Subject: 1/14 track loader for our hire fleet

Hello,

We hire out miniature building sites to shows and company events, where visitors drive the machines. We have 1/14 tipper trucks and now need something to load them: a radio-controlled tracked skid steer loader in 1/14, with real working hydraulics, since that is what people come to see. We would take 300 a year and can pay about 1,200 euros each.

Our drivers are beginners. The loaders dig damp sand and soil in heated halls at 20 to 30 °C, and they hit kerbs and each other all day. Our own staff repair them with hand tools.

It must carry 0.5 kg in the bucket. To clear a tipper's side, the bucket's hinge has to rise to at least 200 mm, and up there the bucket floor must tip at least 35° downward. A full lift should take no more than 6 s. It should drive at 70 mm/s or more and climb a 20° ramp loaded. With the stick released, a raised load may sink 10 mm in a minute at most. If the radio signal is lost, everything must stop.

Each loader travels in a case compartment of 310 x 160 x 175 mm, bucket on, and may weigh 3.5 kg. Our chargers charge two-cell 7.4 V lithium packs through their JST XH balance plugs, and we want to charge without taking the pack out. Staff should change the bucket without tools, and there should be an oil supply at the front for powered attachments.

Please tell us what you can offer.

Kind regards

**Design reasoning**

x is measured forward from the middle of the tracks, z up from the ground.

**What the brief asks of the structure**

1. **Load cases.** At the limits, 3.5 kg plus 0.5 kg weighs 39 N. The 20° ramp asks 39 × sin 20° = 13 N of pull. The hardest case for the arms is a beginner lifting against something fixed, so the relief valve, not the payload, sizes them.

2. **Sheet steel, not castings or moulded shells.** At 300 a year and 1,200 euros, a set of casting dies or moulds for the hull would weigh on every machine. Laser-cut DC01 sheet, mostly 0.9 to 1.9 mm, needs no dies, takes knocks and can be welded again after damage. Tabs and slots locate many of the plates. The cab is printed in PA12 for the same reason.

**Reaching over a truck from a 310 mm case**

3. **Four-bar arms.** An arm on one fixed pivot at its heel would carry the bucket hinge 41 mm forward at mid-lift. Hung on an upright rear link (55 mm) and a control link (111 mm), the hinge moves forward by 26 mm at most while it rises from 19 to 235 mm. That matters for tipping over: at worst the load is at x = 146 and the front roller at x = 30, so a 3.0 kg loader's own centre of mass must stay behind x = 10.

4. **Lift cylinders upright in rear towers.** Bore 10 mm at 2 MPa gives 157 N each, 314 N together. Just above the ground, the worst place, a load 33 mm ahead of the hinge rises 7.6 mm per millimetre of rod: 4.9 N × 7.6 = 37 N. Arms and bucket, an estimated 0.75 kg taken at the same point, add 56 N. The rest is for friction and digging.

5. **Arms as welded boxes.** Blocked near the top, the cylinders press about 67 N at the hinge, 34 N an arm. Ahead of the doublers that gives 34 N × 120 mm / 80 mm³ = 51 MPa in the two side plates; DC01 yields at 140 or more. With one corner of the bucket blocked, one arm takes more: this is to be worked out before release.

6. **Tilt cylinders between the arm noses.** Bore 6 mm, rod 3 mm, stroke 23 mm turn the bucket 25° back and 101° forward. The arms turn 61° on the way up, so the floor still tips 40° downward there. The lever is shortest rolled fully back: 85 N × 4.6 mm = 390 N·mm, against 243 for load and bucket (0.75 kg at 33 mm).

**Oil that holds, and speeds a beginner can manage**

7. **One pump and three rotary valves.** A pump for each function would need three motors in a hull 66 mm wide inside. One gear pump of 0.067 mL a turn gives 5.6 mL/s at 5,000 rpm; both lift cylinders at 10 mm/s take 1.6. Its torque is 67 mm³ × 2 MPa / 2π = 21 N·mm, and the motor is rated at 35. Micro servos turn the valve cores. Each core is ground to its honed bore with 0.008 mm of play, because that gap decides how fast a load sinks. Restrictors of 0.3 and 0.25 mm limit lift and tilt speeds.

8. **Third valve to the front.** It feeds two self-sealing couplings on the arms for attachments.

9. **Barrels.** In the lift cylinders, stainless tube with 1 mm walls sees 2 × 5 / 1 = 10 MPa, and 2 × 5.2 / 0.5 = 21 MPa where its mouth is thinned for the gland. The glands' O-rings are squeezed radially, so their squeeze does not depend on how hard a mechanic tightens.

**Tracks that stand still on a ramp**

10. **Worm gear motors, lengthwise in the track frames.** Each is 67 mm long, more than the hull's inside width, so across the hull they would not fit end to end. The worm holds the loader without a brake. With 16 teeth at 6.84 mm and 45 rpm it drives at 82 mm/s. Even if one track pulled the whole 13 N, its sprocket would need 13 × 17.4 = 230 N·mm of the 600 rated.

11. **Belt and wheels.** The rubber belt has aramid cords, which keep its pitch. It is the one piece worth a mould, since nothing else gives an endless belt with lugs and tread. A 48 N spring behind the front idler puts 24 N in each run; the ramp asks about 7 N a track. The idler can recoil 2 mm when a stone gets in. All 14 wheels run on 3 × 7 × 3 mm ball bearings.

**Hands on the machine between hires**

12. **Bucket latch.** The bucket hangs on two horns, and two sprung pawls catch barbs on its hooks. One lever frees both.

13. **Charging and oil.** The charge socket, filler plug, level screw and main switch are behind the tail door.

14. **Hoses and leads.** The 3 mm hoses for tilt and attachments rise in front of the rear links, bow back into them with their slack, and run inside the arms. Rubber edging guards them at the hull windows and the arms' inner plates. Motor leads enter through grommets in 10 mm holes, which pass their plugs. The antenna is under the plastic cab roof, because the hull is steel.

**Making**
- Hull, frames, arms, coupler, bucket: laser, press brake, welding; paint with bores masked.
- Pins, axles, wheels, bushes: turned from bar.
- Valve block, pump cover and pump body: brass, milled; valve bores honed. Valve cores and pump gears: stainless steel.
- Tank, sprockets, tail door: aluminium, milled or turned.
- Cab, seat, lamp housings, rod prop: printed PA12; panes cut from acrylic.
- Bought: gear motors, pump motor, servos, radio, battery, bearings, seals, banjos, couplings, screws.

**Assembly and service**
1. Weld and paint the pan, upper hull, frames and arms.
2. Build tank, valve and pump on the bench; screw the unit into the pan.
3. Fit board and battery; close the upper hull with six screws.
4. Fit wheels, motors and sprockets to the frames; screw these on; lever the belts on with the front idler pushed back.
5. Fit covers, rod prop, tail door and cab.
6. Pin on cylinders, links and arms; hang the bucket, set the latch and pin on the coupler.
7. Run hoses, fill, bleed, set the relief valve.

For service, the engine cover comes off with three screws, and the cab tips 113° once the arms are up. Only shut valves then hold the arms above a mechanic's hands, so a printed prop clips round a raised lift rod, between gland and eye. It is 38.5 mm long, for 39 mm of bare rod, and is kept on the rear deck under one screw, which is undone before the arms go up. Should a valve be opened to lower them, both cylinders pull with 264 N, and arms, bucket and load add 12.3 N × 5.8 = 71 N: 335 N / 11 mm² = 30 MPa where the eye rests on the prop. PA12 stands about 45; a first prop is to be tested under that load.

**Check against the brief**
- Case: met; 274 × 144 × 157 mm in 310 × 160 × 175.
- Mass: estimated 3.0 kg; to be weighed.
- 0.5 kg payload: met for cylinder force, 93 N of 314; tipping over to be tested, once the centre of mass is worked out against x = 10.
- Hinge height and tip angle: met; 235 mm and 40°, against 200 and 35°.
- Lift time: 39 mm at 10 mm/s is 3.9 s in oil at 30 °C, slower at 20 °C, where 6 s still ask 6.5 mm/s; to be tested, and the 0.3 mm restrictor opened if it falls short.
- Sinking: estimated at a few millimetres a minute; to be tested.
- Speed: met at 7.4 V; 82 mm/s against 70. At 6.8 V about 75 is left; to be tested loaded.
- Ramp: torque met, 230 of 600 N·mm; grip to be tested.
- Stop on signal loss: the main board stops the motors, the receiver's failsafe centres the valves; to be tested.
- Bucket change, attachment oil, charging in place: met; one lever, two couplings on the arms, an XH socket in the tail.
- Sand and knocks: to be tested; the wheel bearings are specified without seals, and must be changed to sealed ones.
- Repair with hand tools: hull, track frames, arms and cylinders part at screws and screwed pins; a torn weld needs a welder.
- 300 a year: the processes suit it, with one belt mould; the hours of welding and assembly have to be worked out.
- Price: not costed; sheet steel, the printed cab and bought gear motors serve it. A costing against 1,200 euros must come before an offer.

Weak spots I accept, save where a change is named:
- No check valves, so the load creeps; if it sinks more than 10 mm in a minute, they must be added.
- The battery is under the cab, which opens only with the arms up. The pump therefore runs on after the tracks stop for low voltage, and a screwdriver can open the lift valve by hand.
- 900 mAh lasts only 9 minutes of pumping at 6 A. Question to the buyer: with visitors driving all day, how long must a loader work between charges?
- An outside stop button is a need missed. The lift cylinders' 314 N can crush a finger, so one must be added that stops all motors and centres the valves. The valve servos take their signals from the receiver, not from the main board: how the button reaches them has to be worked out, and where a hand can press it clear of the arms.

Still missing from the model below:
- Stop button: no loader is released without it.
- Sealed wheel bearings, in place of the open ones.
- A pack to suit the buyer's answer: this too must be settled before release, as the room under the cab is small.

design.py (build123d, millimetres) builds the pieces and their assembly, and ends with product, the parts list, where each made piece names the folder of its shop programs. Its other words: bodies: what moves as one, the first standing still; joins: how the copies of a body hold; joints: a tree, each at 0 in the pose drawn; stops: copies that meet at the end of a range; loops: pins that close a linkage; couples: gears, screws, belts and cables; springs: their two ends; cables: drawn only; order: each copy with the way it comes from, and how far; show: about six seconds of the product at work; yearly: how many are made in a year; spec: the ratings, loads, sizes and flows of such a product; drives: what moves each axis; tools: tool points with their payload. Part 1 of 5:

FILE: design.py
"""Radio-controlled hydraulic track loader, 1/14. x forward, y left, z up; it stands on its tracks, arms down."""
from collections import namedtuple
from functools import cache
from math import acos, asin, atan2, cos, degrees, dist, hypot, pi, radians, sin, sqrt, tan

from build123d import *


# ---- Stock sheet
MESH, THIN, WALL, PLATE, STOUT, HEAVY = 0.46, 0.91, 1.21, 1.9, 2.28, 3.42
PANE = 1  # acrylic glazing
PLAY = 0.25  # at each side of an eye or a bush, between welded cheeks
BUSH_PLAY = 0.15  # the same at the bushes that guide the arms: together they float 0.3 to each side
LEAD_IN = 0.3  # chamfer at the mouth of a seat
TAB = 5  # a welded sheet finds its place by tabs of this length
STRIP, STRIP_LIP = 0.5, 0.7  # rubber edging where moving hoses pass a sheet

# ---- Pivots (x, z), all parallel to y
LINK_FOOT, ARM_HEEL, LINK_TUBE = (-98.5, 91), (-86.5, 144.5), (-96.5, 139.5)
LIFT_FOOT, LIFT_HEAD = (-79, 48), (-60, 116.5)
STAY_REAR, STAY_FRONT = (-52.5, 87), (56, 65)
TILT_TOP, CROSS_BAR, ARM_TIP = (70, 75), (77.5, 30.5), (87, 19)
CAB_HINGE = (-29, 117)
PIN, PIN_SHANK, PIN_HEAD, PIN_HEAD_H, PIN_SOCKET, PIN_SOCKET_D = 3, 2.95, 4.2, 1.6, 2, 1
PIN_THREAD, PIN_THREAD_L, PIN_NECK, THREAD_RELIEF = 2.5, 3.4, 1.9, 0.9
BOSS, BOSS_H, BOSS_SPIGOT, HEAD_SEAT, HEAD_SINK = 9, 1.5, 5, 4.5, 0.8
BUSH, SLIP = 7, 0.2  # and the play of a tab, bush or boss in its laser-cut hole: those of one pivot are welded on a mandrel
EYE_BUSH, EYE_BUSH_H, EYE_SPIGOT = 5.5, 0.8, 4

# ---- Belly pan
HULL, TOWER, TAIL, BOW = 34, 50, -110, 67  # half widths; x of the rear wall and of the front plate
INSIDE = HULL - WALL
BELLY_Z, KEEL, DEADRISE, KEEL_END, TAIL_RISE = 14.5, 12, 13, -71.5, 24.5
CHINE_Z = BELLY_Z + (INSIDE - KEEL) * tan(radians(DEADRISE))
CHINE_END = KEEL_END - (CHINE_Z - BELLY_Z) / tan(radians(TAIL_RISE))
TAIL_END, BUMPER_X, BUMPER_HALF, BUMPER_Z = -113.5, -114.7, 45, 29
TOWER_Z, TOWER_TOE = 36, -77
BRACKET_X, BRACKET_W, BRACKET_Y, BRACKET_SCREWS = (-48, 30), 12, 24.5, (36.1, 40.9)
BRACKET_KEY, FOOT_TAB = 1.4, 4  # lugs of the pan that hold a bracket by its edges; the tab of a frame's foot
SKIRT_Z = BELLY_Z + (BRACKET_Y - KEEL) * tan(radians(DEADRISE))
SEAM_Z = 39
HULL_SEAM = [(BOW, SEAM_Z), (14, SEAM_Z), (4, 50), (-2, 52.5), (-45, 59.5), (-57, 59.5), (-69, 50), (TOWER_TOE, TOWER_Z)]
HULL_SCREWS, TAB_W, TAB_L = [(57, 35.5), (0, 48), (-54, 56)], 7, 13
GUSSET_X, GUSSET_Z, TOE_Z = -102, 28.5, 21
TIE_DOWN_EYE = [(-92, 30, 1), (-92, 33.3, 1), (-101, 33.3, 1), (-101, 31.3, 0.8)]
APRON_Z, APRON_L, APRON_HALF, APRON_LIP, APRON_TAB = 41, 7.4, 27.8, 4, 15  # it closes the gap between the pan and the arms' cross bar
LEAD_HOLE, GROMMET = (15, 29), 10  # a motor's XH plug passes it
TRAY_X, TRAY_Z, TRAY_TABS, TANK_TRAY_TAB = (-12, 62), 21, (-3, 50), -65

# ---- Upper hull
TAIL_TOP, DECK_RISE, DECK_L, COVER_END = 102, 11.3, 18, 76  # lengths along the deck
SILL_Z, SILL_REAR, WALL_KNEE, WALL_FRONT = 63, (-10, 67), (-14, 75), (59, 63.5)
NOSE_X, NOSE_Z, NOSE_LEAN, NOSE_WING = 69, 46, 12, 10
EAR_R = 4.5
VENT = [(-53, 66.5, 5), (-22.5, 66.5, 6), (-23.5, 85, 3), (-54.5, 79, 3)]
VENT_SCREWS, VENT_PITCH = [(-54, 79.5), (-24.5, 84.5)], 4
HOSE_WINDOW_X, HOSE_WINDOW_Z = -81, (74, 84)
FENDER_Z, SHELF_Z, SHELF_TABS, EAR_TAB, SHELF_GUSSET = 64, 58, (38, 54), 52, 6.5
BAY_HALF, BAY_Z, REAR_TABS = 32.5, (46, 97.5), (41, 63, 97)
LAMP_BAY_Y, LAMP_BAY_Z = 42, (75.5, 92.5)
PANEL_Z, PANEL_HOLE, PANEL_PITCH, PANEL_CENTRE, PANEL_HALF, PANEL_LIP = 78, 1.8, 4, (-3, 88), 26, 3.2
SWITCH_AT, LAMP_LEAD_AT = (22, 89.5), (22, 82.5)
SHELF_X, SHELF_TOP, SPEAKER_AT = (-100.5, -82), 86, (-3, 90)
CHARGE_SOCKET, CHARGE_AT = (5.75, 9.9, 7), (-101.5, 59.5)  # JST XH, 3 poles, on the right wall behind the tail door
EXHAUST_AT, EXHAUST, EXHAUST_WALL, EXHAUST_R, EXHAUST_BEND, EXHAUST_LEGS = (9, 17), 6.35, 0.7, 10, 75, (7, 2)
EXHAUST_FOOT, EXHAUST_NECK, EXHAUST_FOOT_H, EXHAUST_SOCKET, EXHAUST_BORE = 9, 8, 6, 3, 5
EXHAUST_FLANGE, EXHAUST_FLANGE_T, EXHAUST_BOLT_CIRCLE = 15, 2.2, 12  # the flange lies under the deck
LEDGE_W, COVER_SCREWS = 6, [(DECK_L + 3, 0), (COVER_END - 3, 22), (COVER_END - 3, -22)]
LOUVRES, LOUVRE_PITCH, LOUVRE_L = 25, 2, 38

# ---- Tail door
DOOR_W, DOOR_H, DOOR_D, DOOR_Z, DOOR_GAP = 97, 56, 7, 67, 0.3
DOOR_R, DOOR_EDGE, DOOR_WALL, DOOR_HINGE_WALL = 5, 2, 1.5, 7
DOOR_PANEL, DOOR_PANEL_Z, DOOR_PANEL_D = (74, 20), -12, 0.4
LAMP_Y, LAMP_Z, LAMP_W, LAMP_H, LAMP_D = 35, 17, 8, 9, 8
LAMP_SCREWS = [(-4.5, -6.3), (4.5, 6.3)]
DOOR_VENT_Y, DOOR_VENT, DOOR_OVAL, DOOR_OVAL_Z = 18, (17, 11), (13, 9), 19.5
HINGE_AT, HINGE_Z, HINGE_H, HINGE_LEAF, HINGE_KNUCKLE, HINGE_PIN = (-111.3, 48.4), (51, 85), 9, 0.5, 2.2, 1
HINGE_PITCH, HINGE_WALL_Y, HINGE_NOTCH, HINGE_REBATE, HINGE_TAPPED = 4.8, 44, 3, (1.1, 2.4), 2.6
CATCH_AT, MAGNET, MAGNET_H = (-42, -6), 4, 2
LAMP_PLUG, LAMP_PLUG_AT = (12, 6, 4.6), (-5, 6)  # JST PH in-line pair, where the door unplugs

# ---- Tracks; y is measured from the middle of the belt, outward
TRACK_Y, BELT_W, BELT_T, CARCASS = 55, 32, 5, 2.6
BELT_HOLES, BELT_HOLE, LUG_H, LUG_Y = 50, 2.9, 2.4, (1.8, 4.5)  # the pitch on the cords is 6.84, on belt and sprocket alike
BAND_W, BAND_T = 5, 0.4  # a band of aramid cords in the middle of the carcass, at each side of the holes, whose pins place it in the mould
TREAD_GROOVE, TREAD_SIPES, SIPE_W, SIPE_D, SHOULDER = 2.2, (3.3, 5, 6.7, 8.6, 10.4), 0.8, 0.35, (1.6, 4.5)
SPROCKET, TEETH, ROOT_R, TIP_R, TOOTH_W = (-45.5, 42), 16, 16.1, 18.4, 2.4
HUB, HUB_END, HUB_STEP, CAP_T, CAP_CIRCLE, CAP_SCREWS, CAP_BOSS, CAP_DIMPLE = 24, 12, 5, 1.5, 20, 6, 13, 1
HUB_SET_Y = 7.5
FRAME_FALL, FRAME_IN, FRAME_Z = 15, 10, 10.2  # the frame's top and the motor fall toward the front
FRAME_OUT = FRAME_IN + WALL
PANEL_S, PANEL_N, PANEL_IN, SEAM_N, NOSE_N, NOSE_S = (29.5, 83), (-1.5, 11.8), 7, -5, 10.8, 97.5  # along and above the motor's axis
COVER_S, COVER_L, COVER_H, COVER_PITCH = (38.5, 63), 13.5, 10.5, (9.5, 6)
TIE_X, TIE_Z, GUARD_S = (-46, -24), 21.5, (19, 68)
TIE_TAB, MOTOR_PLATE_TABS = -35, (-41.5, -29)
ROLLERS, ROLLER_X, ROLLER_PITCH, ROLLER, ROLLER_W, ROLLER_WAIST = 5, -40, 17.5, 13, 19, 7.6
IDLER, IDLER_DRUM, IDLER_W, IDLER_FLANGE, REAR_IDLER_X, FRONT_IDLER = 20, 15, 17.2, 3, -58.5, (110.5, 5)
BEARING_BORE, BEARING_OD, BEARING_W, BEARING_Y, WHEEL_BORE, AXLE_COLLAR = 3, 7, 3, 5.6, 5.5, 4.2  # 683
BEARING_GRIP = 0.01
TENSION_N, YOKE_S, YOKE_HALF, IDLER_PIN = 3, 98.5, 9.75, 2.97  # the pin slides into yoke and bearings, with retaining compound
TENSION_TRAVEL, TAKE_UP = 2, 1.5  # the idler rests on the taut belt: it can recoil, or follow a slack one, so far
GUIDE, GUIDE_BORE, GUIDE_S, RECOIL_OD, RECOIL_WIRE, RECOIL_FREE = 5.5, 4, 80, 7.9, 1.1, 21.5  # 48 N: 24 in each run, and a track slips at 15
GEARBOX_S, GEARBOX_H, GEARBOX_Y, CAN, CAN_FLATS, CAN_L = (-11, 26), 23, (-18, -5), 20.4, 15.4, 30  # a 180 size motor, 3 clear of the pan
GEARBOX_SCREWS, DRIVE_SHAFT, DRIVE_FLAT, DRIVE_END = [(s, n) for s in (-5, 19) for n in (-7.5, 7.5)], 6, 2.5, 11

# ---- Arms and links
ARM_Y, FOOT_Y, CRANK_Z = (37, 47), (31.6, 38), (68.5, 60)  # over the doublers, over the foot; where the nose is cranked in
ARM_IN, ARM_OUT = ARM_Y[0] + THIN, ARM_Y[1] - THIN
HEEL_R, TIP_END_R, LUG_R = 5, 4.5, 3.2
ARM_DIP, ARM_KNEE, ARM_SHIN = (-41, 124.5), (75.5, 91), (84.8, 27)
ARM_BELLY = [(-25, 102.5), (38, 85.7, 40), (60, 73.5, 10), (70.5, 28, 5)]
TILT_BOSS, TILT_BOSS_BORE, TOE_BOSS_H, TOE_SEAM = 7.5, 5.5, 0.9, 2.9  # the strips end so far before the toe's drum
SLEEVE, SLEEVE_BORE, SLEEVE_COLLAR, SLEEVE_Y, BAR = 10, 8, 11.5, (29.4, 38.6), 9
HANDLE_WIRE, HANDLE_L, HANDLE_H, HANDLE_R, HANDLE_S, HANDLE_SEAT = 1.5, 16.5, 8, 2.2, 3.2, 2.2
STEP_X, STEP_Z, STEP_HALF, STEP_SADDLE = (75.5, 82), 46, 15.5, 2.5  # it stands on the cross bar
STEP_HOLES, STEP_HOLE, STEP_PITCH, STEP_LIP = 7, 2, 3.6, 3
CRESTS, CREST_TEETH, CREST_PITCH, CREST_H = (-9, 0, 9), 5, 1.4, 0.7  # the toothed edges of the step
BEAM_TAB, TOP_TABS, BOTTOM_TABS = 25, (55, 100), (12, 48)  # back from the dip, back from the knee, along the belly
DOUBLER_SLOTS = [((-76.5, 130.5), 5, -55), ((-64.5, 118.5), 2.5, -20), ((-40.5, 122), 3, -16)]  # for plug welds: place, length, slope
HOSE_EXIT, HOSE_SLOT, TOOL_SLOT = (66, 85.5), (17, 9), (13, 4.6)
QUICK_S, QUICK_H, QUICK_D, QUICK_THREAD = 17, 4.2, 7, 5  # tool coupling, back from the knee and above the arm
LINK_IN, LINK_OUT, LINK_CRANK = 35.4, (46, 48.6), (108, 131)
LINK_FOOT_R, LINK_HEAD_R, LINK_CORNER = 5, 6, (-103, 143)
LINK_TABS, LINK_SLOT, LINK_WELDS = (14, 34), 10, [(-96, 126), (-96.5, 120.5)]  # down the back; slots for plug welds
TUBE, TUBE_WALL, TUBE_L = 9.525, 1.2, 98
STAY_W, STAY_Y = 6, 39.75

# ---- Cylinders: bore, rod, rod thread, pin to floor, the base's spigot in the barrel, piston, stroke, gland head, eye, pin to the eye's shoulder
Ram = namedtuple("Ram", "bore rod thread floor spigot piston stroke head eye neck")
LIFT, TILT = Ram(10, 4, 3, 11.5, 3, 6, 39, 9, 6, 5.6), Ram(6, 3, 2.5, 6.8, 0, 3.2, 23, 8.2, 5, 5)
BASE_LUG, BASE_LUG_R, BASE_SHOULDER = 7, 3, 2.5  # a lift cylinder's base is a short collar on a rounded lug
LIFT_Y, TILT_Y = 42, 26.6
BARREL_WALL, CAP_WALL, CAP_GRIP, FINE = 1, 0.5, 3, 0.5
PRESSURE = 2  # MPa, at the relief valve
CORD, GLAND_DEPTH, GLAND_W, SEAL_ROOM = 1, 0.8, 1.3, 0.8  # O-rings and their grooves
GLAND_MOUTH, GLAND_THREAD, BARREL_NOSE, BARREL_NOSE_L = -3.3, 2.5, 0.3, 2.4
SEAL_STEP, SEAL_LEAD = 0.2, 0.15  # a step in the barrel's mouth shuts the gland's O-ring in; the mouth's chamfer
ROD_ROOM, ROD_ROOM_L, ROD_LEAD, PISTON_SLOT = 0.5, 5.5, (0.2, 0.6), (1.3, 0.6)  # oil way round the rod; its cone for the seal; for a forked driver
PORT, PORT_AT, HEAD_PORT_AT, PORT_SEAT, PORT_SINK = 3, 3, 4.2, 5.2, 0.7
BANJO, BANJO_H, BANJO_AXIS, BANJO_REACH, HOSE = 5, 5, 3, 7, 3
ROD_PROP, PROP_BORE, PROP_MOUTH, PROP_SEAT, PROP_AT = (LIFT.stroke - 0.5, 7, 5.6), 4.1, 3.6, 1.2, (7, -11)  # length, width, height; its screw's seat, and its place on the deck
LIFT_ORIFICE, TILT_ORIFICE = 0.3, 0.25  # in the valve's banjo bolts: 10 and 15 mm/s under load with the valve wide open, in grade 46 oil at 30 C

# ---- Coupler and bucket; u runs up the bucket's back from its heel, v backward from it
HEEL, BACK_LEAN, BUCKET_HALF, BUCKET_EDGE, BUCKET_TOP, BUCKET_LIP, BEVEL = (91, 1), 20, 71, 155, 43, 6, 25
CUTTER = [(141.5, 1), (154.5, 1), (154.5, 5, 3), (117, 43), (108, 43), (141.5, 8)]
TREAD_PLATE, TREAD_PLATE_Y = (8, 15), 17
COUPLER_U, COUPLER_HALF, COUPLER_DIP, RIB_Y = (5.2, 32), 38, 24, (21.9, 29.4)
TILT_EYE, HORN, HORN_PIN, COUPLER_BAR = (28.5, 9), (36, 3.2), 2.5, 5.5
HEEL_STRIP_U, HEEL_STRIP_H, SIDE_GUIDE_U, SIDE_GUIDE_W, PLATE_PLAY = 3.6, 2.4, (9, 29), 2, 0.3  # on the bucket's back, round the coupler plate
RIB_TAB, HOOK_TABS, PAWL_SLOT = 10.5, (27.5, 36), (16, 4)
LATCH_AT, LATCH_ROD, LATCH_HUB, LEVER_L, LEVER_W, LEVER_GRIP, LEVER_LEAN = (23.5, 6.5), 2, 2.2, 13, 3, 4, 30
LATCH_FLAT, LATCH_PLAY, LATCH_END, LEVER_TAIL_R = 0.6, 0.1, 1.3, 1
LATCH_CLIP, LATCH_CLIP_T, LATCH_GROOVE, LATCH_GROOVE_W = 4, 0.4, 1.5, 0.5  # DIN 6799 1.5
PAWL_FACE, PAWL_NOSE, PAWL_THROAT, PAWL_BACK, PAWL_L = 4.2, 0.6, 1.1, 3.1, 6.2  # from the rod's axis; the load passes through it
BARB_REACH, BARB_T, BARB_PLAY, BARB_LEAD = 0.8, 1.5, 0.2, 0.7  # pawl and barb overlap by 1.4, and meet on 45 degree lead-ins
LATCH_WIRE, LATCH_COIL, LATCH_PITCH, LATCH_TURNS, LATCH_COIL_Y = 0.5, 3.2, 0.7, 4.25, -4.5
LATCH_LEG, LATCH_HOOK, LATCH_HOOK_R, LATCH_PRELOAD = 6, 3, 0.8, 35  # degrees: 0.7 N at the lever shut, 1.3 open

# ---- Cab
CAB_WALL, CAB_FLOOR, CAB_EDGE, CAB_BACK, ROOF_REAR, ROOF_RISE = 2, 70, 4.5, (-24.2, 118.3), (-18.5, 151.3), 3
SCREEN_AT, SCREEN_LEAN, SCREEN_R = (68, 68), 10, 150
BROW_X, BROW_Z, POD_Y, POD_Z = 58.5, 147.5, 29, 141
SIDE_WINDOW = [(-7, 79.5, 9), (57.5, 81, 8), (45.5, 147.5, 9), (-14.5, 147, 12), (-21.5, 122, 6), (-16, 110, 15)]
SIDE_SCREWS = [(-3, 145), (28, 145.3), (49.4, 114), (45, 82.8), (2, 81.8), (-16.8, 117)]
WINDOW_FRAME, MESH_PITCH, MESH_BAR, WINDOW_MIDDLE, WINDOW_RAKE = 4, 4.2, 0.6, (15, 111), 7
WINDOW_RAILS = [(90, 2.4, (0, 0)), (2.4, 50, (0, 25)), (50, 2, (25, 2 * MESH_PITCH))]  # of the sliding window
REAR_PANE, REAR_PANE_U, REAR_SCREWS = (54, 28), 15.5, [(-24, -11.5), (24, -11.5), (-23, 11.7), (0, 11.9), (23, 11.7)]
DOOR_PANE = [(-8, 3, 4), (8, 3, 4), (27, 20, 4), (27, 78.5, 9), (-27, 78.5, 9), (-27, 20, 4)]  # y, and up the screen
CAB_DOOR_Y, CAB_DOOR_OUT, CAB_DOOR_HINGES, CAB_DOOR_LUG = 29.5, -0.8, (29, 62), 2.4
WIPER_PIVOTS, WIPER_PIN, DOOR_HANDLE = [(-3, 8), (3, 8)], 1.2, (-23, 46)
CAB_MAGNET, CAB_MAGNET_H, CAB_MAGNET_X, MAGNET_GAP = 6, 3, 59, 0.1
RAIL_WIRE, RAIL_Y, RAIL_U, RAIL_R = 1.5, 32.2, (31, 70), 2.3
ROOF_GRILLE_S, ROOF_SCREWS = 61, [(-9.5, 20), (-9.5, -20), (8, 14), (8, -14)]
ROOF_RIBS = [(0, 27), (11, 38), (-11, 38), (24, 64), (-24, 64)]
ROOF_R, RIB_W, RIB_H, RIB_WRAP = 7, 2.4, 0.6, 50
CAB_LUG_W, CAB_LUG_R, CAB_GAP, INSERT, INSERT_L, HEAD_LAMP = 6, 4.5, 0.3, 3.5, 5, (29.3, 151)
FRICTION_RING, FRICTION_SEAT = (4, 1.5), (7.4, 0.85)  # squeezed 23 % between lug and wall, the two hold 0.2 N m; the cab's weight asks 0.08
CAB_TIP, CAB_DOOR_SWING, TAIL_DOOR_SWING = 113, 99, 128

# ---- Tank, valve and pump
TANK_X, TANK_HALF, TANK_Z, TANK_WALL, TANK_FRONT, TANK_FLOOR = (-106, -63), 29.5, (33, 51), 2.5, 6, 1.5
TANK_SCREWS = [(x, y) for x in (-103, -66) for y in (-26.5, 0, 26.5)]
TANK_FEET, TANK_FOOT_H = [(-53.5, -25.5), (-53.5, 25.5)], 3
GASKET, GASKET_GAP = 0.5, 0.4  # free, and squeezed
LID, BREATHER_AT, BREATHER_THREAD = 2.28, (-101, 20.5), 3
LEVEL_AT, STRAINER, STRAINER_L, STRAINER_NECK = (12, 48.5), 5, 10, 3  # with the arms down, oil is filled until it shows at the level screw
FILLER_AT, FILLER_THREAD, FILLER_DUCT, FILLER_SEAT = (24.5, 9), 5, 3.3, 7.4  # in the valve block's back, and down into the tank
FILLER, FILLER_H, FILLER_L, FILLER_RELIEF, FILLER_KNURL, FILLER_SOCKET = 8, 17.5, 4.6, 1.3, 5, (3, 2.5)
VALVE_X, VALVE_HALF, VALVE_H = (-97, -77), 29, 20
VALVE_Z = TANK_Z[1] + 2 * GASKET_GAP + LID
CORE, CORE_PITCH, CORE_H, GALLERY_H, WORK_X, FEED_X, WORK_OFFSET, DUCT = 6, 14.4, 7, 13.5, -89, -83, 3.8, 2.05
CORE_FLAT, CORE_FLAT_X, CORE_SEAL_X, CORE_TURN = 4, (-91, -81.5), -79.3, 40
CORE_PLAY, CORE_SLOT = 0.008, (1.3, 0.8)  # each core is ground to suit its honed bore; a screwdriver turns it by its tail
TAIL_SEAT, SHIM, SHIM_T = CORE + 2 * GLAND_DEPTH, 9, 0.5
FEED_Y, RELIEF_Y, RELIEF_SEAT, RELIEF_X, RELIEF_BALL, RELIEF_END = 24.5, -25, 1.5, -85.5, 2.5, -93
VALVE_SCREWS, SPACER_AT, SPACER_L = [(-93.5, 22), (-93.5, -21.5), (-81, 7.2), (-81, -7.2)], (25, 4.5), 15
SERVO_L, SERVO_W, SERVO_AXIS, SERVO_UP, SERVO_DOWN, SERVO_EAR, SERVO_HOLES, SERVO_COLLAR, SPLINE = 22.8, 12.2, 6.1, 6.8, 15.9, 2.5, (8.6, -19.2), 4, 4.8
PUMP_Z, PUMP_W, PUMP_H, PUMP_COVER, PUMP_BODY, ADAPTER_L = 41, 31, 16.6, 4.5, 12, 13
MODULE, PUMP_TEETH, GEAR_W, JOURNAL, JOURNAL_L = 0.5, 17, 2.5, 3, 2.5  # 0.067 mL a turn
GEAR_Y = MODULE * PUMP_TEETH / 2
PUMP_SCREWS, PUMP_PORT, PUMP_RING_R, OUTLET_AT = [(y, z) for y in (-12.5, 12.5) for z in (-5.5, 5.5)], 3.4, 6.4, (8.5, 2)
FLANGE_SCREWS, MOTOR_D, MOTOR_L, MOTOR_PITCH, COUPLING, COUPLING_L = 14.5, 23, 19, 12, 8, 9.5
PUMP_SPIGOT, PUMP_SPIGOT_H, LIP_SEAL, LIP_SEAL_W, DRAIN_ROOM, DRAIN_ROOM_W, DRAIN, DRAIN_R = 10, 2.5, 8, 2, 6.6, 1.2, 1.3, 2.6
DOWEL, DOWEL_SLIP, DOWEL_SLOT, DOWEL_L, PUMP_DOWELS, FLANGE_DOWELS = 2, 2.01, 0.6, 6, [(-13.4, 0), (13.4, 0)], [(-18.5, 5.5), (4.5, -5.5)]
PUMP_TANG, PUMP_TANG_L, PUMP_DOG = 1.5, 3.4, (1.7, 3.5)  # the motor drives through a tang that floats in its slot

# ---- Electrics
BOARD, BOARD_AT, BOARD_HOLES, STANDOFF_H = (70, 34), (25, -14.5), [(x, y) for x in (-31.5, 31.5) for y in (-13.5, 13.5)], 5
BOARD_T, BOARD_R, STANDOFF = 1.6, 2, 4.2
PLUGS = {"battery": (22, 12), "pump": (-21, 12), "left motor": (-2, -7), "right motor": (-18, -7), "loom": (15, -13), "head lamps": (30, -6), "throttle": (-31, 0)}
BATTERY, BATTERY_AT, STRAP_W = (62, 18, 28), (23, 14), 12
ANTENNA, ANTENNA_S = (6, 30, 0.8), 22  # under the plastic roof, outside the steel hull


# ======== Sketching helpers
Round = namedtuple("Round", "x y r")  # an outline passes round this centre
UP, DOWN = (Align.CENTER, Align.CENTER, Align.MIN), (Align.CENTER, Align.CENTER, Align.MAX)
CUT = Mode.SUBTRACT


def polar(at, r, angle):
    return at[0] + r * cos(radians(angle)), at[1] + r * sin(radians(angle))


def heading(a, b):
    return degrees(atan2(b[1] - a[1], b[0] - a[0]))


def tangent(a, b, ra, rb):
    """Heading and ends of the line that touches two circles lying on its left."""
    way = heading(a, b) - degrees(asin((rb - ra) / dist(a[:2], b[:2])))
    return way, polar(a, ra, way - 90), polar(b, rb, way - 90)


def outline(*corners, mode=Mode.ADD):
    """Draws a closed outline through sharp corners (x, y), filleted ones (x, y, r) and Rounds."""
    ring = lambda c: list(zip(c, [*c[1:], c[0]]))
    if sum(a[0] * b[1] - a[1] * b[0] for a, b in ring(corners)) < 0:
        corners = corners[::-1]
    lines = [tangent(a, b, *(c.r if isinstance(c, Round) else 0 for c in (a, b))) for a, b in ring(corners)]
    bends = []
    for k, c in enumerate(corners):
        (came, _, start), (goes, end, _) = lines[k - 1], lines[k]
        turn = (goes - came + 180) % 360 - 180
        if isinstance(c, Round):
            bends.append((start, polar(c, c.r, came - 90 + (goes - came) % 360 / 2), end))
        elif len(c) > 2 and c[2]:
            back = c[2] * tan(radians(abs(turn) / 2))
            middle = polar(c, c[2] / cos(radians(turn / 2)) - c[2], came + turn / 2 + (90 if turn > 0 else -90))
            bends.append((polar(c, -back, came), middle, polar(c, back, goes)))
        else:
            bends.append((start,))
    edges = []
    for here, there in ring(bends):
        if len(here) == 3:
            edges.append(Edge.make_three_point_arc(*here))
        if dist(here[-1], there[0]) > 1e-6:
            edges.append(Edge.make_line(here[-1], there[0]))
    add(Face(Wire(edges)), mode=mode)


def bent(*path, t):
    """Draws the section of bent sheet: one face follows the path, the metal lies to its left (right, if t < 0).
    The inner radius is one thickness; a corner (x, y, r) has that radius on the path."""
    ways = [heading(a, b) for a, b in zip(path, path[1:])]
    near, far = [], []
    for c, came, goes in zip(path, [ways[0], *ways], [*ways, ways[-1]]):
        turn = (goes - came + 180) % 360 - 180
        inward = turn * t > 0
        r = 0 if not turn else c[2] if len(c) > 2 else abs(t) * (2 if inward else 1)
        near.append((*c[:2], r))
        far.append((*polar(c, t / cos(radians(turn / 2)), came + turn / 2 + 90), r and r + abs(t) * (-1 if inward else 1)))
    outline(*near, *far[::-1])


def holes(d, *at):
    with Locations(*at):
        Circle(d / 2, mode=CUT)


def panel(x, y, r=0, mode=Mode.ADD):
    """Draws the rectangle between two x and two y."""
    outline((x[0], y[0], r), (x[1], y[0], r), (x[1], y[1], r), (x[0], y[1], r), mode=mode)


def tabs(size, *at):
    with Locations(*at):
        Rectangle(*size)


def slots(size, *at):
    """Cuts the slots for tabs of that size."""
    with Locations(*at):
        Rectangle(size[0] + SLIP, size[1] + SLIP, mode=CUT)


def both(half):
    """An outline that is symmetric about its upright axis, from its right half."""
    return [*half, *((-c[0], *c[1:]) for c in half[::-1])]


def span(half):
    return -half, half


def side(y=0):
    """The side view's plane at y; its normal points to the right."""
    return Plane.XZ.offset(-y)


def slanted(at, angle):
    """A frame in the side view whose x rises at that angle."""
    return Location((at[0], 0, at[1]), (0, -angle, 0))


def on(frame, s, n=0):
    p = (frame * Pos(s, 0, n)).position
    return p.X, p.Z


def within(frame, at):
    p = (frame.inverse() * Pos(at[0], 0, at[1])).position
    return p.X, p.Z


def turned(*profile):
    """The half section (radius, z) of a turned piece, to be revolved about z."""
    with BuildSketch(Plane.XZ) as section:
        outline(*profile)
    return section.sketch


def bore(d, z, depth, point=False, mode=CUT):
    """A hole along z from z, upward if depth > 0; with a drill's point if asked."""
    way = 1 if depth > 0 else -1
    revolve(turned((0, z), (d / 2, z), (d / 2, z + depth), (0, z + depth + way * point * d / 2 / tan(radians(59)))), Axis.Z, mode=mode)


def drilled(at, along, *steps, point=False):
    """A stepped hole from a point along a direction: (diameter, depth), widest first."""
    profile, last = [(0, 0)], 0
    for d, depth in steps:
        profile += [(d / 2, last), (d / 2, depth)]
        last = depth
    tip = last + point * steps[-1][0] / 2 / tan(radians(59))
    hole = Solid.revolve(turned(*profile, (0, tip)).face(), 360, Axis.Z)
    add(hole.moved(Plane(at, z_dir=along).location), mode=CUT)


def rims(part, r):
    return [e for e in part.edges().filter_by(GeomType.CIRCLE) if abs(e.radius - r) < 1e-6]


def other_hand(part):
    with BuildPart() as mirrored:
        add(part)
        mirror(about=Plane.XZ, mode=Mode.REPLACE)
    return mirrored.part


# Frames that several pieces share
DECK = slanted((TAIL, TAIL_TOP), DECK_RISE)
NOSE = slanted((NOSE_X, SILL_Z), NOSE_LEAN)
SLOPE = slanted(SPROCKET, -FRAME_FALL)
ARM_TOP = slanted(ARM_KNEE, heading(ARM_DIP, ARM_KNEE))
BEAM_TOP = slanted(ARM_DIP, heading(tangent(ARM_DIP, ARM_HEEL, 0, HEEL_R)[2], ARM_DIP))
ARM_UNDER = slanted(ARM_BELLY[0], heading(*ARM_BELLY[:2]))
ARM_FRONT = slanted(ARM_KNEE, heading(ARM_KNEE, ARM_SHIN))
BACK = slanted(HEEL, 90 - BACK_LEAN)
SCREEN = slanted(SCREEN_AT, SCREEN_LEAN)
ROOF = slanted(ROOF_REAR, ROOF_RISE)
CAB_REAR = slanted(CAB_BACK, heading(CAB_BACK, ROOF_REAR))
TAIL_DOOR = Plane((TAIL - DOOR_GAP, 0, DOOR_Z), x_dir=(0, -1, 0), z_dir=(-1, 0, 0)).location
TAP_DRILL = {1.6: 1.25, 2: 1.6, 2.5: 2.05, 3: 2.5, 4: 3.3, 5: 4.2, 6: 5}


# ======== Belly pan
def make_belly():
    with BuildPart() as belly:
        with BuildSketch(Plane.YZ.offset(BOW - WALL)):
            bent((-INSIDE, CHINE_Z), (-KEEL, BELLY_Z), (KEEL, BELLY_Z), (INSIDE, CHINE_Z), t=WALL)
        extrude(amount=CHINE_END - BOW + WALL)
        with BuildSketch():
            outline((CHINE_END, -INSIDE), (KEEL_END, -KEEL), (KEEL_END, KEEL), (CHINE_END, INSIDE))
        extrude(amount=2 * CHINE_Z, mode=CUT)
    return belly.part


TAIL_SLOPE = slanted((KEEL_END, BELLY_Z), -TAIL_RISE)


def make_tail_plate():
    chine, end = ((x - KEEL_END) / cos(radians(TAIL_RISE)) for x in (CHINE_END, TAIL_END))
    groove = WALL * tan(radians(TAIL_RISE)) + 0.05  # open corner for the weld
    with BuildPart() as plate:
        with BuildSketch():
            outline((end, -INSIDE), (chine - groove, -INSIDE), (-groove, -KEEL), (-groove, KEEL), (chine - groove, INSIDE), (end, INSIDE))
        extrude(amount=WALL)
    return plate.part


def make_pan_side():
    with BuildPart() as plate:
        with BuildSketch(side()):
            outline(*HULL_SEAM, (TOWER_TOE, TOWER_Z - WALL), (BUMPER_X, TOWER_Z - WALL), (BUMPER_X, BUMPER_Z), (-93.5, 24, 10), (-79, SKIRT_Z, 3), (BOW, SKIRT_Z))
            holes(2.2, *HULL_SCREWS)
            holes(GROMMET, LEAD_HOLE)
            tabs((BRACKET_KEY, 2 * PLATE), *[(x + edge, SKIRT_Z) for x in BRACKET_X for edge in span((BRACKET_W - BRACKET_KEY) / 2)])
            slots((TAB, WALL), *[(x, TRAY_Z + WALL / 2) for x in TRAY_TABS])
            slots((TAB, HEAVY), (TANK_TRAY_TAB, TANK_Z[0] - HEAVY / 2))
        extrude(amount=-WALL)
    return plate.part


def make_front_plate():
    with BuildPart() as plate:
        with BuildSketch(Plane.YZ):
            outline(*both([(KEEL, BELLY_Z), (INSIDE, CHINE_Z), (INSIDE, SEAM_Z), (26, SEAM_Z + 3), (26, NOSE_Z + 1)]))
            slots((TAB, THIN), *[(y, APRON_Z - THIN / 2) for y in span(APRON_TAB)])
        extrude(amount=WALL)
    return plate.part


def make_apron():
    with BuildPart() as apron:
        with BuildSketch(side()):
            bent((0, 0), (APRON_L, 0), (APRON_L, -APRON_LIP), t=-THIN)
        extrude(amount=APRON_HALF, both=True)
        with BuildSketch():
            tabs((2 * WALL, TAB), *[(0, y) for y in span(APRON_TAB)])
        extrude(amount=-THIN)
    return apron.part


def make_apron_cheek():
    with BuildPart() as cheek:
        with BuildSketch(side()):
            outline((0, 0), (APRON_L, 0, 2 * THIN), (APRON_L, -APRON_LIP), (0, -2 * APRON_LIP))
        extrude(amount=-THIN)
    return cheek.part


def make_tail_floor():
    edge = TOWER - WALL
    with BuildPart() as floor:
        with BuildSketch():
            outline((BUMPER_X, -edge, 3), (TOWER_TOE, -edge), (TOWER_TOE, -INSIDE), (TAIL + 2.5, -INSIDE), (TAIL + 2.5, INSIDE), (TOWER_TOE, INSIDE), (TOWER_TOE, edge), (BUMPER_X, edge, 3))
        extrude(amount=-WALL)
    return floor.part


def make_bumper():
    with BuildPart() as bumper:
        with BuildSketch(Plane.YZ):
            outline(*both([(HULL + 2, BUMPER_Z, 1), (BUMPER_HALF, BUMPER_Z + 3, 1), (BUMPER_HALF, TOWER_Z + 1, 1)]))
        extrude(amount=-WALL)
    return bumper.part


def tail_web(inner_z, outer_z):
    """It stands under a tower, between the pan and the tie-down plate."""
    with BuildPart() as web:
        with BuildSketch(Plane.YZ):
            outline((HULL, TOWER_Z - WALL), (TOWER - WALL, TOWER_Z - WALL), (TOWER - WALL, outer_z), (HULL, inner_z))
        extrude(amount=WALL / 2, both=True)
    return web.part


def make_gusset():
    return tail_web(GUSSET_Z, GUSSET_Z)


def make_tower_toe():
    return tail_web(SKIRT_Z + 1, TOE_Z)


def make_tie_down_plate():
    with BuildPart() as plate:
        with BuildSketch(side()):
            outline((TAIL_END, TOWER_Z), (TAIL_END, 31, 1), (-108, 28.7, 8), (-99.5, 28, 12), (TOWER_TOE, TOE_Z), (TOWER_TOE, TOWER_Z))
            outline(*TIE_DOWN_EYE, mode=CUT)
        extrude(amount=-WALL)
    return plate.part


FOOT_END = TRACK_Y - FRAME_OUT


def make_track_bracket():
    with BuildPart() as bracket:
        with BuildSketch():
            panel(span(BRACKET_W / 2), (BRACKET_Y, FOOT_END - SLIP / 2))
            holes(2.9, *[(0, y) for y in BRACKET_SCREWS])
            slots((BRACKET_KEY, WALL), *[(edge, HULL - WALL / 2) for edge in span((BRACKET_W - BRACKET_KEY) / 2)])
        extrude(amount=-PLATE)
    return bracket.part


STRAP_Y = [BATTERY_AT[1] + way * (BATTERY[1] / 2 + 0.5) for way in (-1, 1)]
STANDOFFS = [(BOARD_AT[0] + x, BOARD_AT[1] + y) for x, y in BOARD_HOLES]


def make_battery_tray():
    with BuildPart() as tray:
        with BuildSketch():
            panel(TRAY_X, span(INSIDE))
            tabs((TAB, 2 * HULL), *[(x, 0) for x in TRAY_TABS])
            holes(STANDOFF, *STANDOFFS)
            with Locations(*[(BATTERY_AT[0], y) for y in STRAP_Y]):
                SlotOverall(STRAP_W + 3, 2, mode=CUT)
        extrude(amount=WALL)
    return tray.part


def make_tank_tray():
    with BuildPart() as tray:
        with BuildSketch():
            panel((-90, -49), span(INSIDE))
            tabs((TAB, 2 * HULL), (TANK_TRAY_TAB, 0))
            panel((TANK_X[1], -45), span(PUMP_W / 2 + 4), 1, mode=CUT)  # room for the pump
            holes(2.5, *TANK_FEET)
        extrude(amount=-HEAVY)
    return tray.part


# ======== Upper hull
def vent_window(mode):
    with BuildSketch(mode=Mode.PRIVATE) as window:
        outline(*VENT)
        offset(amount=-1.5)
        holes(4.4, *VENT_SCREWS)
    add(window.sketch, mode=mode)


NOSE_H = (SILL_Z - NOSE_Z) / cos(radians(NOSE_LEAN))


def make_hull_wall():
    rear = TAIL + WALL
    with BuildPart() as wall:
        with BuildSketch(side()):
            outline(*HULL_SEAM, (rear, TOWER_Z), (rear, HOSE_WINDOW_Z[0]), *[(HOSE_WINDOW_X, z, 2) for z in HOSE_WINDOW_Z],
                    (rear + 5, HOSE_WINDOW_Z[1], 1), (rear + 5, LAMP_BAY_Z[1], 1), (rear, LAMP_BAY_Z[1]),
                    on(DECK, WALL / cos(radians(DECK_RISE))), on(DECK, COVER_END), Round(*CAB_HINGE, EAR_R), WALL_KNEE, SILL_REAR, WALL_FRONT, on(NOSE, 1 - NOSE_WING, -NOSE_H), (BOW, SEAM_Z + 2))
            vent_window(CUT)
            holes(BOSS_SPIGOT + SLIP, LINK_FOOT, LIFT_FOOT)
            holes(PIN, CAB_HINGE)
            holes(1.6, *VENT_SCREWS)
            tabs((2 * WALL, TAB), *[(rear, z) for z in REAR_TABS])
            slots((TAB, WALL), *[(x, SHELF_Z + WALL / 2) for x in SHELF_TABS])
        extrude(amount=-WALL)
    return wall.part


def make_wall_doubler():
    ear = (-15, 61.5)
    with BuildPart() as doubler:
        with BuildSketch(side()):
            outline((-64, 61), (-30, 61, 15), Round(*ear, 5.5), WALL_KNEE, Round(*CAB_HINGE, EAR_R), on(DECK, COVER_END), on(DECK, 52), (-66, 80, 10))
            vent_window(CUT)
            holes(PIN, ear)
            holes(HEAD_SEAT + SLIP, CAB_HINGE)  # the pin's head lies in it, clear of the arm
            holes(1.6, *VENT_SCREWS)
            with Locations((-28, 100)):
                SlotOverall(7, 2.6, rotation=90, mode=CUT)
        extrude(amount=-THIN)
    return doubler.part


def make_vent_grille():
    with BuildPart() as grille:
        with BuildSketch(side()) as blank:
            outline(*VENT)
            with Locations(*VENT_SCREWS):
                Circle(2)
            with BuildSketch(mode=Mode.PRIVATE) as mesh:
                with Locations((-38, 75)), GridLocations(VENT_PITCH, VENT_PITCH, 8, 5):
                    Rectangle(VENT_PITCH - MESH_BAR, VENT_PITCH - MESH_BAR)
                vent_window(Mode.INTERSECT)
            add([f for f in mesh.faces() if f.area > 3], mode=CUT)
            holes(1.8, *VENT_SCREWS)
        extrude(amount=-MESH)
    return grille.part


def make_tower_plate():
    with BuildPart() as plate:
        with BuildSketch(side()):
            outline((TAIL, TOWER_Z), (TOWER_TOE, TOWER_Z), (-70, 53, 25), (-56, FENDER_Z - 0.5), (-56, FENDER_Z + 2), (-74, 77, 25), (-79, 108, 10), (TAIL, TAIL_TOP - 1))
            holes(BOSS_SPIGOT + SLIP, LINK_FOOT, LIFT_FOOT)
        extrude(amount=-WALL)
    return plate.part


WALL_HINGE_SCREWS = [(HINGE_WALL_Y, z + way * HINGE_PITCH / 2) for z in HINGE_Z for way in (-1, 1)]


def make_rear_wall():
    with BuildPart() as wall:
        with BuildSketch(Plane.YZ):
            panel(span(TOWER - WALL), (TOWER_Z, TAIL_TOP))
            panel(span(BAY_HALF), BAY_Z, mode=CUT)
            panel(span(LAMP_BAY_Y), LAMP_BAY_Z, 1.5, mode=CUT)
            panel((-40, -36.5), (68.5, 73), mode=CUT)
            holes(1.8, *WALL_HINGE_SCREWS)
            slots((HULL - BAY_HALF, TAB), *[(y, z) for y in span((HULL + BAY_HALF) / 2) for z in REAR_TABS])
        extrude(amount=WALL)
    return wall.part


def make_hinge_backer():
    with BuildPart() as backer:
        with BuildSketch(Plane.YZ):
            panel((HINGE_WALL_Y - 2.4, HINGE_WALL_Y + 2.4), (HINGE_Z[0] - 5, HINGE_Z[1] + 5), 1)
            holes(1.6, *WALL_HINGE_SCREWS)
        extrude(amount=STOUT)
    return backer.part


def make_tail_panel():
    with BuildPart() as plate:
        with BuildSketch(Plane.YZ):
            outline(*both([(PANEL_HALF, PANEL_Z), (PANEL_HALF, LAMP_BAY_Z[1]), (BAY_HALF, LAMP_BAY_Z[1]), (BAY_HALF, BAY_Z[1])]))
            for across, high in ((11, 4), (10, 3)):
                with Locations(PANEL_CENTRE), GridLocations(PANEL_PITCH, PANEL_PITCH, across, high):
                    Circle(PANEL_HOLE / 2, mode=CUT)
            with Locations(SWITCH_AT, LAMP_LEAD_AT):
                Rectangle(2.4, 4.6, mode=CUT)
        extrude(amount=WALL)
    return plate.part


def make_panel_lip():
    """Its ends stand back from the lamps in the door."""
    with BuildPart() as lip:
        with BuildSketch():
            panel((0.7, PANEL_LIP), span(BAY_HALF))
            panel((0, PANEL_LIP), span(PANEL_HALF))
        extrude(amount=-WALL)
    return lip.part


def make_radio_shelf():
    with BuildPart() as shelf:
        with BuildSketch():
            panel(SHELF_X, span(INSIDE))
        extrude(amount=-WALL)
    return shelf.part


EXHAUST_BOLTS = [polar((0, 0), EXHAUST_BOLT_CIRCLE / 2, 90 + 120 * k) for k in range(3)]


def make_deck():
    with BuildPart() as deck:
        with BuildSketch():
            panel((WALL / cos(radians(DECK_RISE)), DECK_L), span(INSIDE))
            holes(EXHAUST_FOOT + SLIP, EXHAUST_AT)
            holes(2, PROP_AT)
            with Locations(EXHAUST_AT):
                holes(1.8, *EXHAUST_BOLTS)
        extrude(amount=-PLATE)
    return deck.part


def make_ledge():
    with BuildPart() as ledge:
        with BuildSketch():
            Rectangle(LEDGE_W, 2 * INSIDE)
            holes(2, *[(0, y) for _, y in COVER_SCREWS])
        extrude(amount=-STOUT)
    return ledge.part


def make_engine_cover():
    with BuildPart() as cover:
        with BuildSketch():
            panel((DECK_L + 0.2, COVER_END), span(INSIDE - 0.3), 1)
            with Locations(((DECK_L + COVER_END) / 2 + 2, 0)), GridLocations(0, LOUVRE_PITCH, 1, LOUVRES):
                Rectangle(LOUVRE_L, LOUVRE_PITCH / 2, mode=CUT)
            holes(2.2, *COVER_SCREWS)
        extrude(amount=-THIN)
    return cover.part


def make_cover_grip():
    with BuildPart() as grip:
        with BuildSketch():
            outline((-2.5, -3, 1), (3, -3), (3, -8, 1), (6, -8, 1), (6, 8, 1), (3, 8, 1), (3, 3), (-2.5, 3, 1))
            Circle(1.1, mode=CUT)
        extrude(amount=PLATE)
    return grip.part


def make_rod_prop():
    """For service it clips round a raised lift rod, between gland and eye; until then it lies on the deck."""
    length, width, high = ROD_PROP
    axis = PROP_SEAT + 0.3 + PROP_BORE / 2
    with BuildPart() as prop:
        with BuildSketch(side()):
            panel(span(width / 2), (0, high), 0.5)
            holes(PROP_BORE, (0, axis))
            panel(span(PROP_MOUTH / 2), (axis, high + 1), mode=CUT)
        extrude(amount=length / 2, both=True)
        drilled((0, 0, high), (0, 0, -1), (4.4, high - PROP_SEAT), (2.2, high))
    return prop.part


def make_nose():
    wing = INSIDE - NOSE_WING
    with BuildPart() as nose:
        with BuildSketch():
            bent((-NOSE_WING, -INSIDE), (0, -wing), (0, wing), (-NOSE_WING, INSIDE), t=WALL)
        extrude(amount=-NOSE_H)
    return nose.part


def make_sill():
    front, wing = NOSE_X - WALL / cos(radians(NOSE_LEAN)) + 0.05, INSIDE - NOSE_WING - 0.55
    with BuildPart() as sill:
        with BuildSketch():
            outline((54, -INSIDE), (front - INSIDE + wing, -INSIDE), (front, -wing, 2), (front, wing, 2), (front - INSIDE + wing, INSIDE), (54, INSIDE))
        extrude(amount=-WALL)
    return sill.part


def make_fender():
    root = HULL + THIN
    with BuildPart() as fender:
        with BuildSketch():
            outline((-62, root), (-20, root), (-20, root + 1.5), (-52, root + 4, 8), (-57, TOWER - WALL), (-62, TOWER - WALL))
        extrude(amount=WALL / 2, both=True)
    return fender.part


STAY_EARS = (STAY_Y - PLAY - HEAVY, STAY_Y + PLATE + PLAY)
EAR_X = (47.5, 60)


def make_link_shelf():
    edge = STAY_EARS[1] + PLATE
    with BuildPart() as shelf:
        with BuildSketch():
            outline((30, HULL), (EAR_X[1], HULL), (EAR_X[1], edge + 1.3), (EAR_X[0] - 1, edge + 1.3), (30, HULL + 0.8))
            tabs((TAB, WALL), *[(x, HULL - WALL / 2) for x in SHELF_TABS])
            for y, t in zip(STAY_EARS, (HEAVY, PLATE)):
                slots((TAB, t), (EAR_TAB, y + t / 2))
        extrude(amount=WALL / 2, both=True)
    return shelf.part


def make_shelf_gusset():
    edge = STAY_EARS[1] + PLATE
    with BuildPart() as gusset:
        with BuildSketch(Plane.YZ):
            outline((HULL, SHELF_Z), (edge, SHELF_Z), (edge, SHELF_Z - 1), (HULL + 1, SHELF_Z - SHELF_GUSSET), (HULL, SHELF_Z - SHELF_GUSSET))
        extrude(amount=THIN / 2, both=True)
    return gusset.part

def stay_ear(hole, t):
    foot, top = SHELF_Z + WALL, STAY_FRONT[1] + 4
    with BuildPart() as ear:
        with BuildSketch(side()):
            outline((EAR_X[0], foot), (EAR_X[1], foot), (EAR_X[1], top - 3.5, 1), (EAR_X[1] - 2.5, top, 1), (EAR_X[0] + 3.5, top, 1), (EAR_X[0], top - 4, 1))
            holes(hole, STAY_FRONT)
            tabs((TAB, 2 * WALL), (EAR_TAB, foot))
        extrude(amount=-t)
    return ear.part


def make_outer_ear():
    return stay_ear(PIN, PLATE)


def make_inner_ear():
    return stay_ear(PIN_THREAD, HEAVY)


def make_hull_tab():  # it is welded while screwed to a pan, and so meets that hole
    with BuildPart() as tab:
        with BuildSketch(side()):
            panel(span(TAB_W / 2), (-TAB_W / 2, TAB_L - TAB_W / 2), 1.5)
            Circle(1, mode=CUT)
        extrude(amount=-HEAVY)
    return tab.part


def make_pivot_boss():
    with BuildPart() as boss:
        revolve(turned((0, -WALL), (BOSS_SPIGOT / 2, -WALL), (BOSS_SPIGOT / 2, 0), (BOSS / 2, 0), (BOSS / 2, BOSS_H, 0.6), (0, BOSS_H)), Axis.Z)
        drilled((0, 0, BOSS_H), (0, 0, -1), (HEAD_SEAT, HEAD_SINK), (PIN, BOSS_H + WALL))
    return boss.part


def make_pivot_nut():
    with BuildPart() as nut:
        revolve(turned((0, -WALL), (BOSS_SPIGOT / 2, -WALL), (BOSS_SPIGOT / 2, 0), (BOSS / 2, 0), (BOSS / 2, PIN_THREAD_L - WALL, 0.6), (0, PIN_THREAD_L - WALL)), Axis.Z)
        Hole(PIN_THREAD / 2)
    return nut.part


EXHAUST_UNDER = -PLATE - EXHAUST_FLANGE_T


def make_exhaust_foot():
    with BuildPart() as foot:
        revolve(turned((0, EXHAUST_UNDER), (EXHAUST_FLANGE / 2, EXHAUST_UNDER), (EXHAUST_FLANGE / 2, -PLATE), (EXHAUST_FOOT / 2, -PLATE), (EXHAUST_FOOT / 2, 0),
                       (EXHAUST_NECK / 2, EXHAUST_FOOT_H), (0, EXHAUST_FOOT_H)), Axis.Z)
        drilled((0, 0, EXHAUST_FOOT_H), (0, 0, -1), (EXHAUST + 0.05, EXHAUST_SOCKET), (EXHAUST_BORE, EXHAUST_FOOT_H - EXHAUST_UNDER))
        with Locations(*EXHAUST_BOLTS):
            Hole(0.8)
    return foot.part


def make_exhaust_pipe():
    with BuildPart() as pipe:
        with BuildLine(Plane.XZ) as path:
            rise = Line((0, 0), (0, EXHAUST_LEGS[0]))
            bow = JernArc(rise @ 1, (0, 1), EXHAUST_R, EXHAUST_BEND)
            PolarLine(bow @ 1, EXHAUST_LEGS[1], 90 + EXHAUST_BEND)
        with BuildSketch():
            Circle(EXHAUST / 2)
            Circle(EXHAUST / 2 - EXHAUST_WALL, mode=CUT)
        sweep(path=path.wire())
    return pipe.part


# ======== Tail door; x runs to the right, y up, z outward
DOOR_LAMP_SCREWS = [(way * LAMP_Y + x, LAMP_Z + y) for way in (-1, 1) for x, y in LAMP_SCREWS]
DOOR_HINGE_SCREWS = [(-y, z - DOOR_Z, HINGE_NOTCH) for y, z in WALL_HINGE_SCREWS]


def door_windows():
    with BuildSketch() as windows:
        with Locations((-LAMP_Y, LAMP_Z), (LAMP_Y, LAMP_Z)):
            RectangleRounded(LAMP_W, LAMP_H, 1.5)
        with Locations((-DOOR_VENT_Y, LAMP_Z - 1), (DOOR_VENT_Y, LAMP_Z - 1)):
            RectangleRounded(*DOOR_VENT, 4)
        with Locations((0, DOOR_OVAL_Z)):
            SlotOverall(*DOOR_OVAL)
    return windows.sketch


def door_hollow():
    with BuildSketch() as hollow:
        panel((DOOR_HINGE_WALL - DOOR_W / 2, DOOR_W / 2 - DOOR_WALL), span(DOOR_H / 2 - DOOR_WALL), DOOR_R - DOOR_WALL)
        with Locations((-CATCH_AT[0] + 3.5, CATCH_AT[1])):
            SlotOverall(14, 7, mode=CUT)  # pad for the magnet
        fillet([v for v in hollow.vertices() if abs(abs(v.Y - CATCH_AT[1]) - 3.5) < 1e-6 and v.X > DOOR_W / 2 - DOOR_WALL - 0.01], 2.5)
    return hollow.sketch


def door_blank():
    RectangleRounded(DOOR_W, DOOR_H, DOOR_R)


def door_panel():
    with Locations((0, DOOR_PANEL_Z)):
        RectangleRounded(*DOOR_PANEL, 3)


def make_tail_door():
    with BuildPart() as door:
        with BuildSketch():
            door_blank()
        extrude(amount=DOOR_D)
        fillet(door.edges().group_by(Axis.Z)[-1], DOOR_EDGE)
        extrude(door_hollow(), DOOR_D - DOOR_WALL, mode=CUT)
        extrude(door_windows(), DOOR_D, mode=CUT)
        with BuildSketch(Plane.XY.offset(DOOR_D)):
            door_panel()
        extrude(amount=-DOOR_PANEL_D, mode=CUT)
        with Locations(*[(-DOOR_W / 2, z - DOOR_Z) for z in HINGE_Z]):
            Box(2 * DOOR_HINGE_WALL + 1, HINGE_H + 1, HINGE_NOTCH, align=UP, mode=CUT)
        with Locations((-DOOR_W / 2, 0)):  # a rebate lets the hinge pins in
            Box(2 * HINGE_REBATE[0], DOOR_H, HINGE_REBATE[1], align=UP, mode=CUT)
        with Locations(*DOOR_LAMP_SCREWS):
            Cylinder(0.8, DOOR_D, align=UP, mode=CUT)
        for at in DOOR_HINGE_SCREWS:
            drilled(at, (0, 0, 1), (1.6, HINGE_TAPPED), (TAP_DRILL[1.6], HINGE_TAPPED + 0.6))
        drilled((-CATCH_AT[0], CATCH_AT[1], 0), (0, 0, 1), (MAGNET + 0.1, MAGNET_H))
    return door.part


def make_tail_grille():
    with BuildPart() as grille:
        with BuildSketch():
            outline(*both([(9, LAMP_Z - 9, 2), (12, LAMP_Z - 8.5, 2), (44, LAMP_Z - 8.5, 2), (44, LAMP_Z + 8.5, 2)]))
            with Locations((-LAMP_Y, LAMP_Z), (LAMP_Y, LAMP_Z)), GridLocations(LAMP_W / 2 - 0.3, 0, 2, 1):
                Rectangle(LAMP_W / 2 - 1.3, LAMP_H - 1.6, mode=CUT)
            with Locations((-DOOR_VENT_Y, LAMP_Z - 1), (DOOR_VENT_Y, LAMP_Z - 1)), GridLocations(0, 1.7, 1, 6):
                Rectangle(DOOR_VENT[0] - 4, 0.9, mode=CUT)
            with Locations((0, DOOR_OVAL_Z)), GridLocations(0, 1.7, 1, 4):
                Rectangle(DOOR_OVAL[0] - 4, 0.9, mode=CUT)
            holes(1.6, *DOOR_LAMP_SCREWS)
        extrude(amount=MESH)
    return grille.part


def make_tail_lens():
    with BuildPart() as lens:
        with BuildSketch():
            RectangleRounded(LAMP_W - 0.3, LAMP_H - 0.3, 1.5)
        extrude(amount=DOOR_WALL)
    return lens.part


def make_lamp_housing():
    with BuildPart() as housing:
        with BuildSketch():
            RectangleRounded(LAMP_W + 4.5, LAMP_H + 7, 2)
        extrude(amount=-LAMP_D + 2)
        with BuildSketch(housing.faces().sort_by(Axis.Z)[0]):
            RectangleRounded(LAMP_W - 1, LAMP_H + 2, 1.5)
        extrude(amount=2)
        drilled((0, 0, 0), (0, 0, -1), (6, 2), (4, LAMP_D - 2), (3.2, LAMP_D))
        for at in LAMP_SCREWS:
            drilled(at, (0, 0, -1), (1.1, 4.5))
    return housing.part


# ======== Tracks
ROLLER_AT = [(ROLLER_X + k * ROLLER_PITCH, BELT_T + ROLLER / 2) for k in range(ROLLERS)]
REAR_IDLER_AT, FRONT_IDLER_AT = (REAR_IDLER_X, BELT_T + IDLER / 2), on(SLOPE, *FRONT_IDLER)
FRAME_SEAM = [(22.5, FRAME_Z), on(SLOPE, 73.5, SEAM_N), on(SLOPE, PANEL_S[1], SEAM_N)]
FRAME_TAIL = [(REAR_IDLER_X - 6, FRAME_Z, 2), (REAR_IDLER_X - 6, TIE_Z, 5)]
LOBE = 2.4  # round each roller screw


def axle_holes(*at):
    with Locations(*at):
        Circle(LOBE)
    holes(2.2, *at)


def make_left_frame_shell():
    with BuildPart() as shell:
        with BuildSketch(Plane(SLOPE * Plane.YZ.location).offset(-30)):
            bent((FRAME_OUT, -45), (FRAME_OUT, PANEL_N[0]), (FRAME_OUT - PANEL_IN, PANEL_N[1]), (-FRAME_IN, PANEL_N[1]), t=WALL)
        extrude(amount=130)
        with BuildSketch(side()):
            outline(*FRAME_TAIL, (-34, TIE_Z + 1, 35), on(SLOPE, PANEL_S[0], PANEL_N[0] - 1), on(SLOPE, PANEL_S[0], 15), on(SLOPE, PANEL_S[1], 15), *FRAME_SEAM[::-1])
            axle_holes(REAR_IDLER_AT, *ROLLER_AT[:-1])
        extrude(amount=2 * FRAME_OUT, both=True, mode=Mode.INTERSECT)
        for place in COVER_BOLTS:
            drilled((place * Pos(0, 0, -MESH)).position, -Plane(place).z_dir, (1.6, WALL))
    return shell.part


def make_right_frame_shell():
    return other_hand(make_left_frame_shell())


def cover_places(way):
    """The two covers on the leaning panel of the left (1) or right (-1) frame."""
    lean = degrees(atan2(PANEL_IN, PANEL_N[1] - PANEL_N[0]))
    return [SLOPE * Pos(s, way * (FRAME_OUT - PANEL_IN / 2), sum(PANEL_N) / 2) * Rot(way * (lean - 90), 0, 0) for s in COVER_S]


def cover_bolts(way):
    return [place * Pos(k * COVER_PITCH[0] / 2, k * way * COVER_PITCH[1] / 2, MESH) for place in cover_places(way) for k in (-1, 1)]


COVER_BOLTS = cover_bolts(1)


def make_frame_cover():
    with BuildPart() as cover:
        with BuildSketch():
            x, y = COVER_L / 2, COVER_H / 2
            outline((-x, -y, 0.5), (x, -y, 0.5), (x, -0.5, 4), (x - 1.2, 1.5), (x, 1.8), (x, y, 0.5), (-x, y, 0.5))
            holes(1.8, *[(k * COVER_PITCH[0] / 2, k * COVER_PITCH[1] / 2) for k in (-1, 1)])
        extrude(amount=MESH / 2, both=True)
    return cover.part


def make_frame_plate():
    with BuildPart() as plate:
        with BuildSketch(side()):
            outline(*FRAME_TAIL, (-17, TIE_Z, 5), on(SLOPE, 57, -CAN / 2 - 0.8), (*on(SLOPE, 64, -CAN / 2 - 0.8), 2), on(SLOPE, 64, PANEL_N[1]), on(SLOPE, PANEL_S[1], PANEL_N[1]), *FRAME_SEAM[::-1])
            axle_holes(REAR_IDLER_AT, *ROLLER_AT[:-1])
            slots((TAB, WALL), (TIE_TAB, TIE_Z - WALL / 2))
            slots((FOOT_TAB, 2 * HEAVY), (BRACKET_X[0], SKIRT_Z + HEAVY), (BRACKET_X[1], SKIRT_Z))  # they run out at the upper and the lower edge
        extrude(amount=-WALL)
    return plate.part


def make_frame_nose():
    cheek = NOSE_N - 2 * WALL - 0.2
    with BuildPart() as nose:
        with BuildSketch(Plane(SLOPE * Plane.YZ.location).offset(60)):
            bent((FRAME_OUT, -25), (FRAME_OUT, NOSE_N), (-FRAME_OUT, NOSE_N), (-FRAME_OUT, -25), t=WALL)
        extrude(amount=70)
        with BuildSketch(side()):
            outline(*FRAME_SEAM, on(SLOPE, PANEL_S[1], 15), on(SLOPE, NOSE_S, 15), on(SLOPE, NOSE_S, cheek), (*on(SLOPE, 114, cheek), 1.5), (64.5, FRAME_Z, 2))
            axle_holes(ROLLER_AT[-1])
        extrude(amount=2 * FRAME_OUT, both=True, mode=Mode.INTERSECT)
    return nose.part
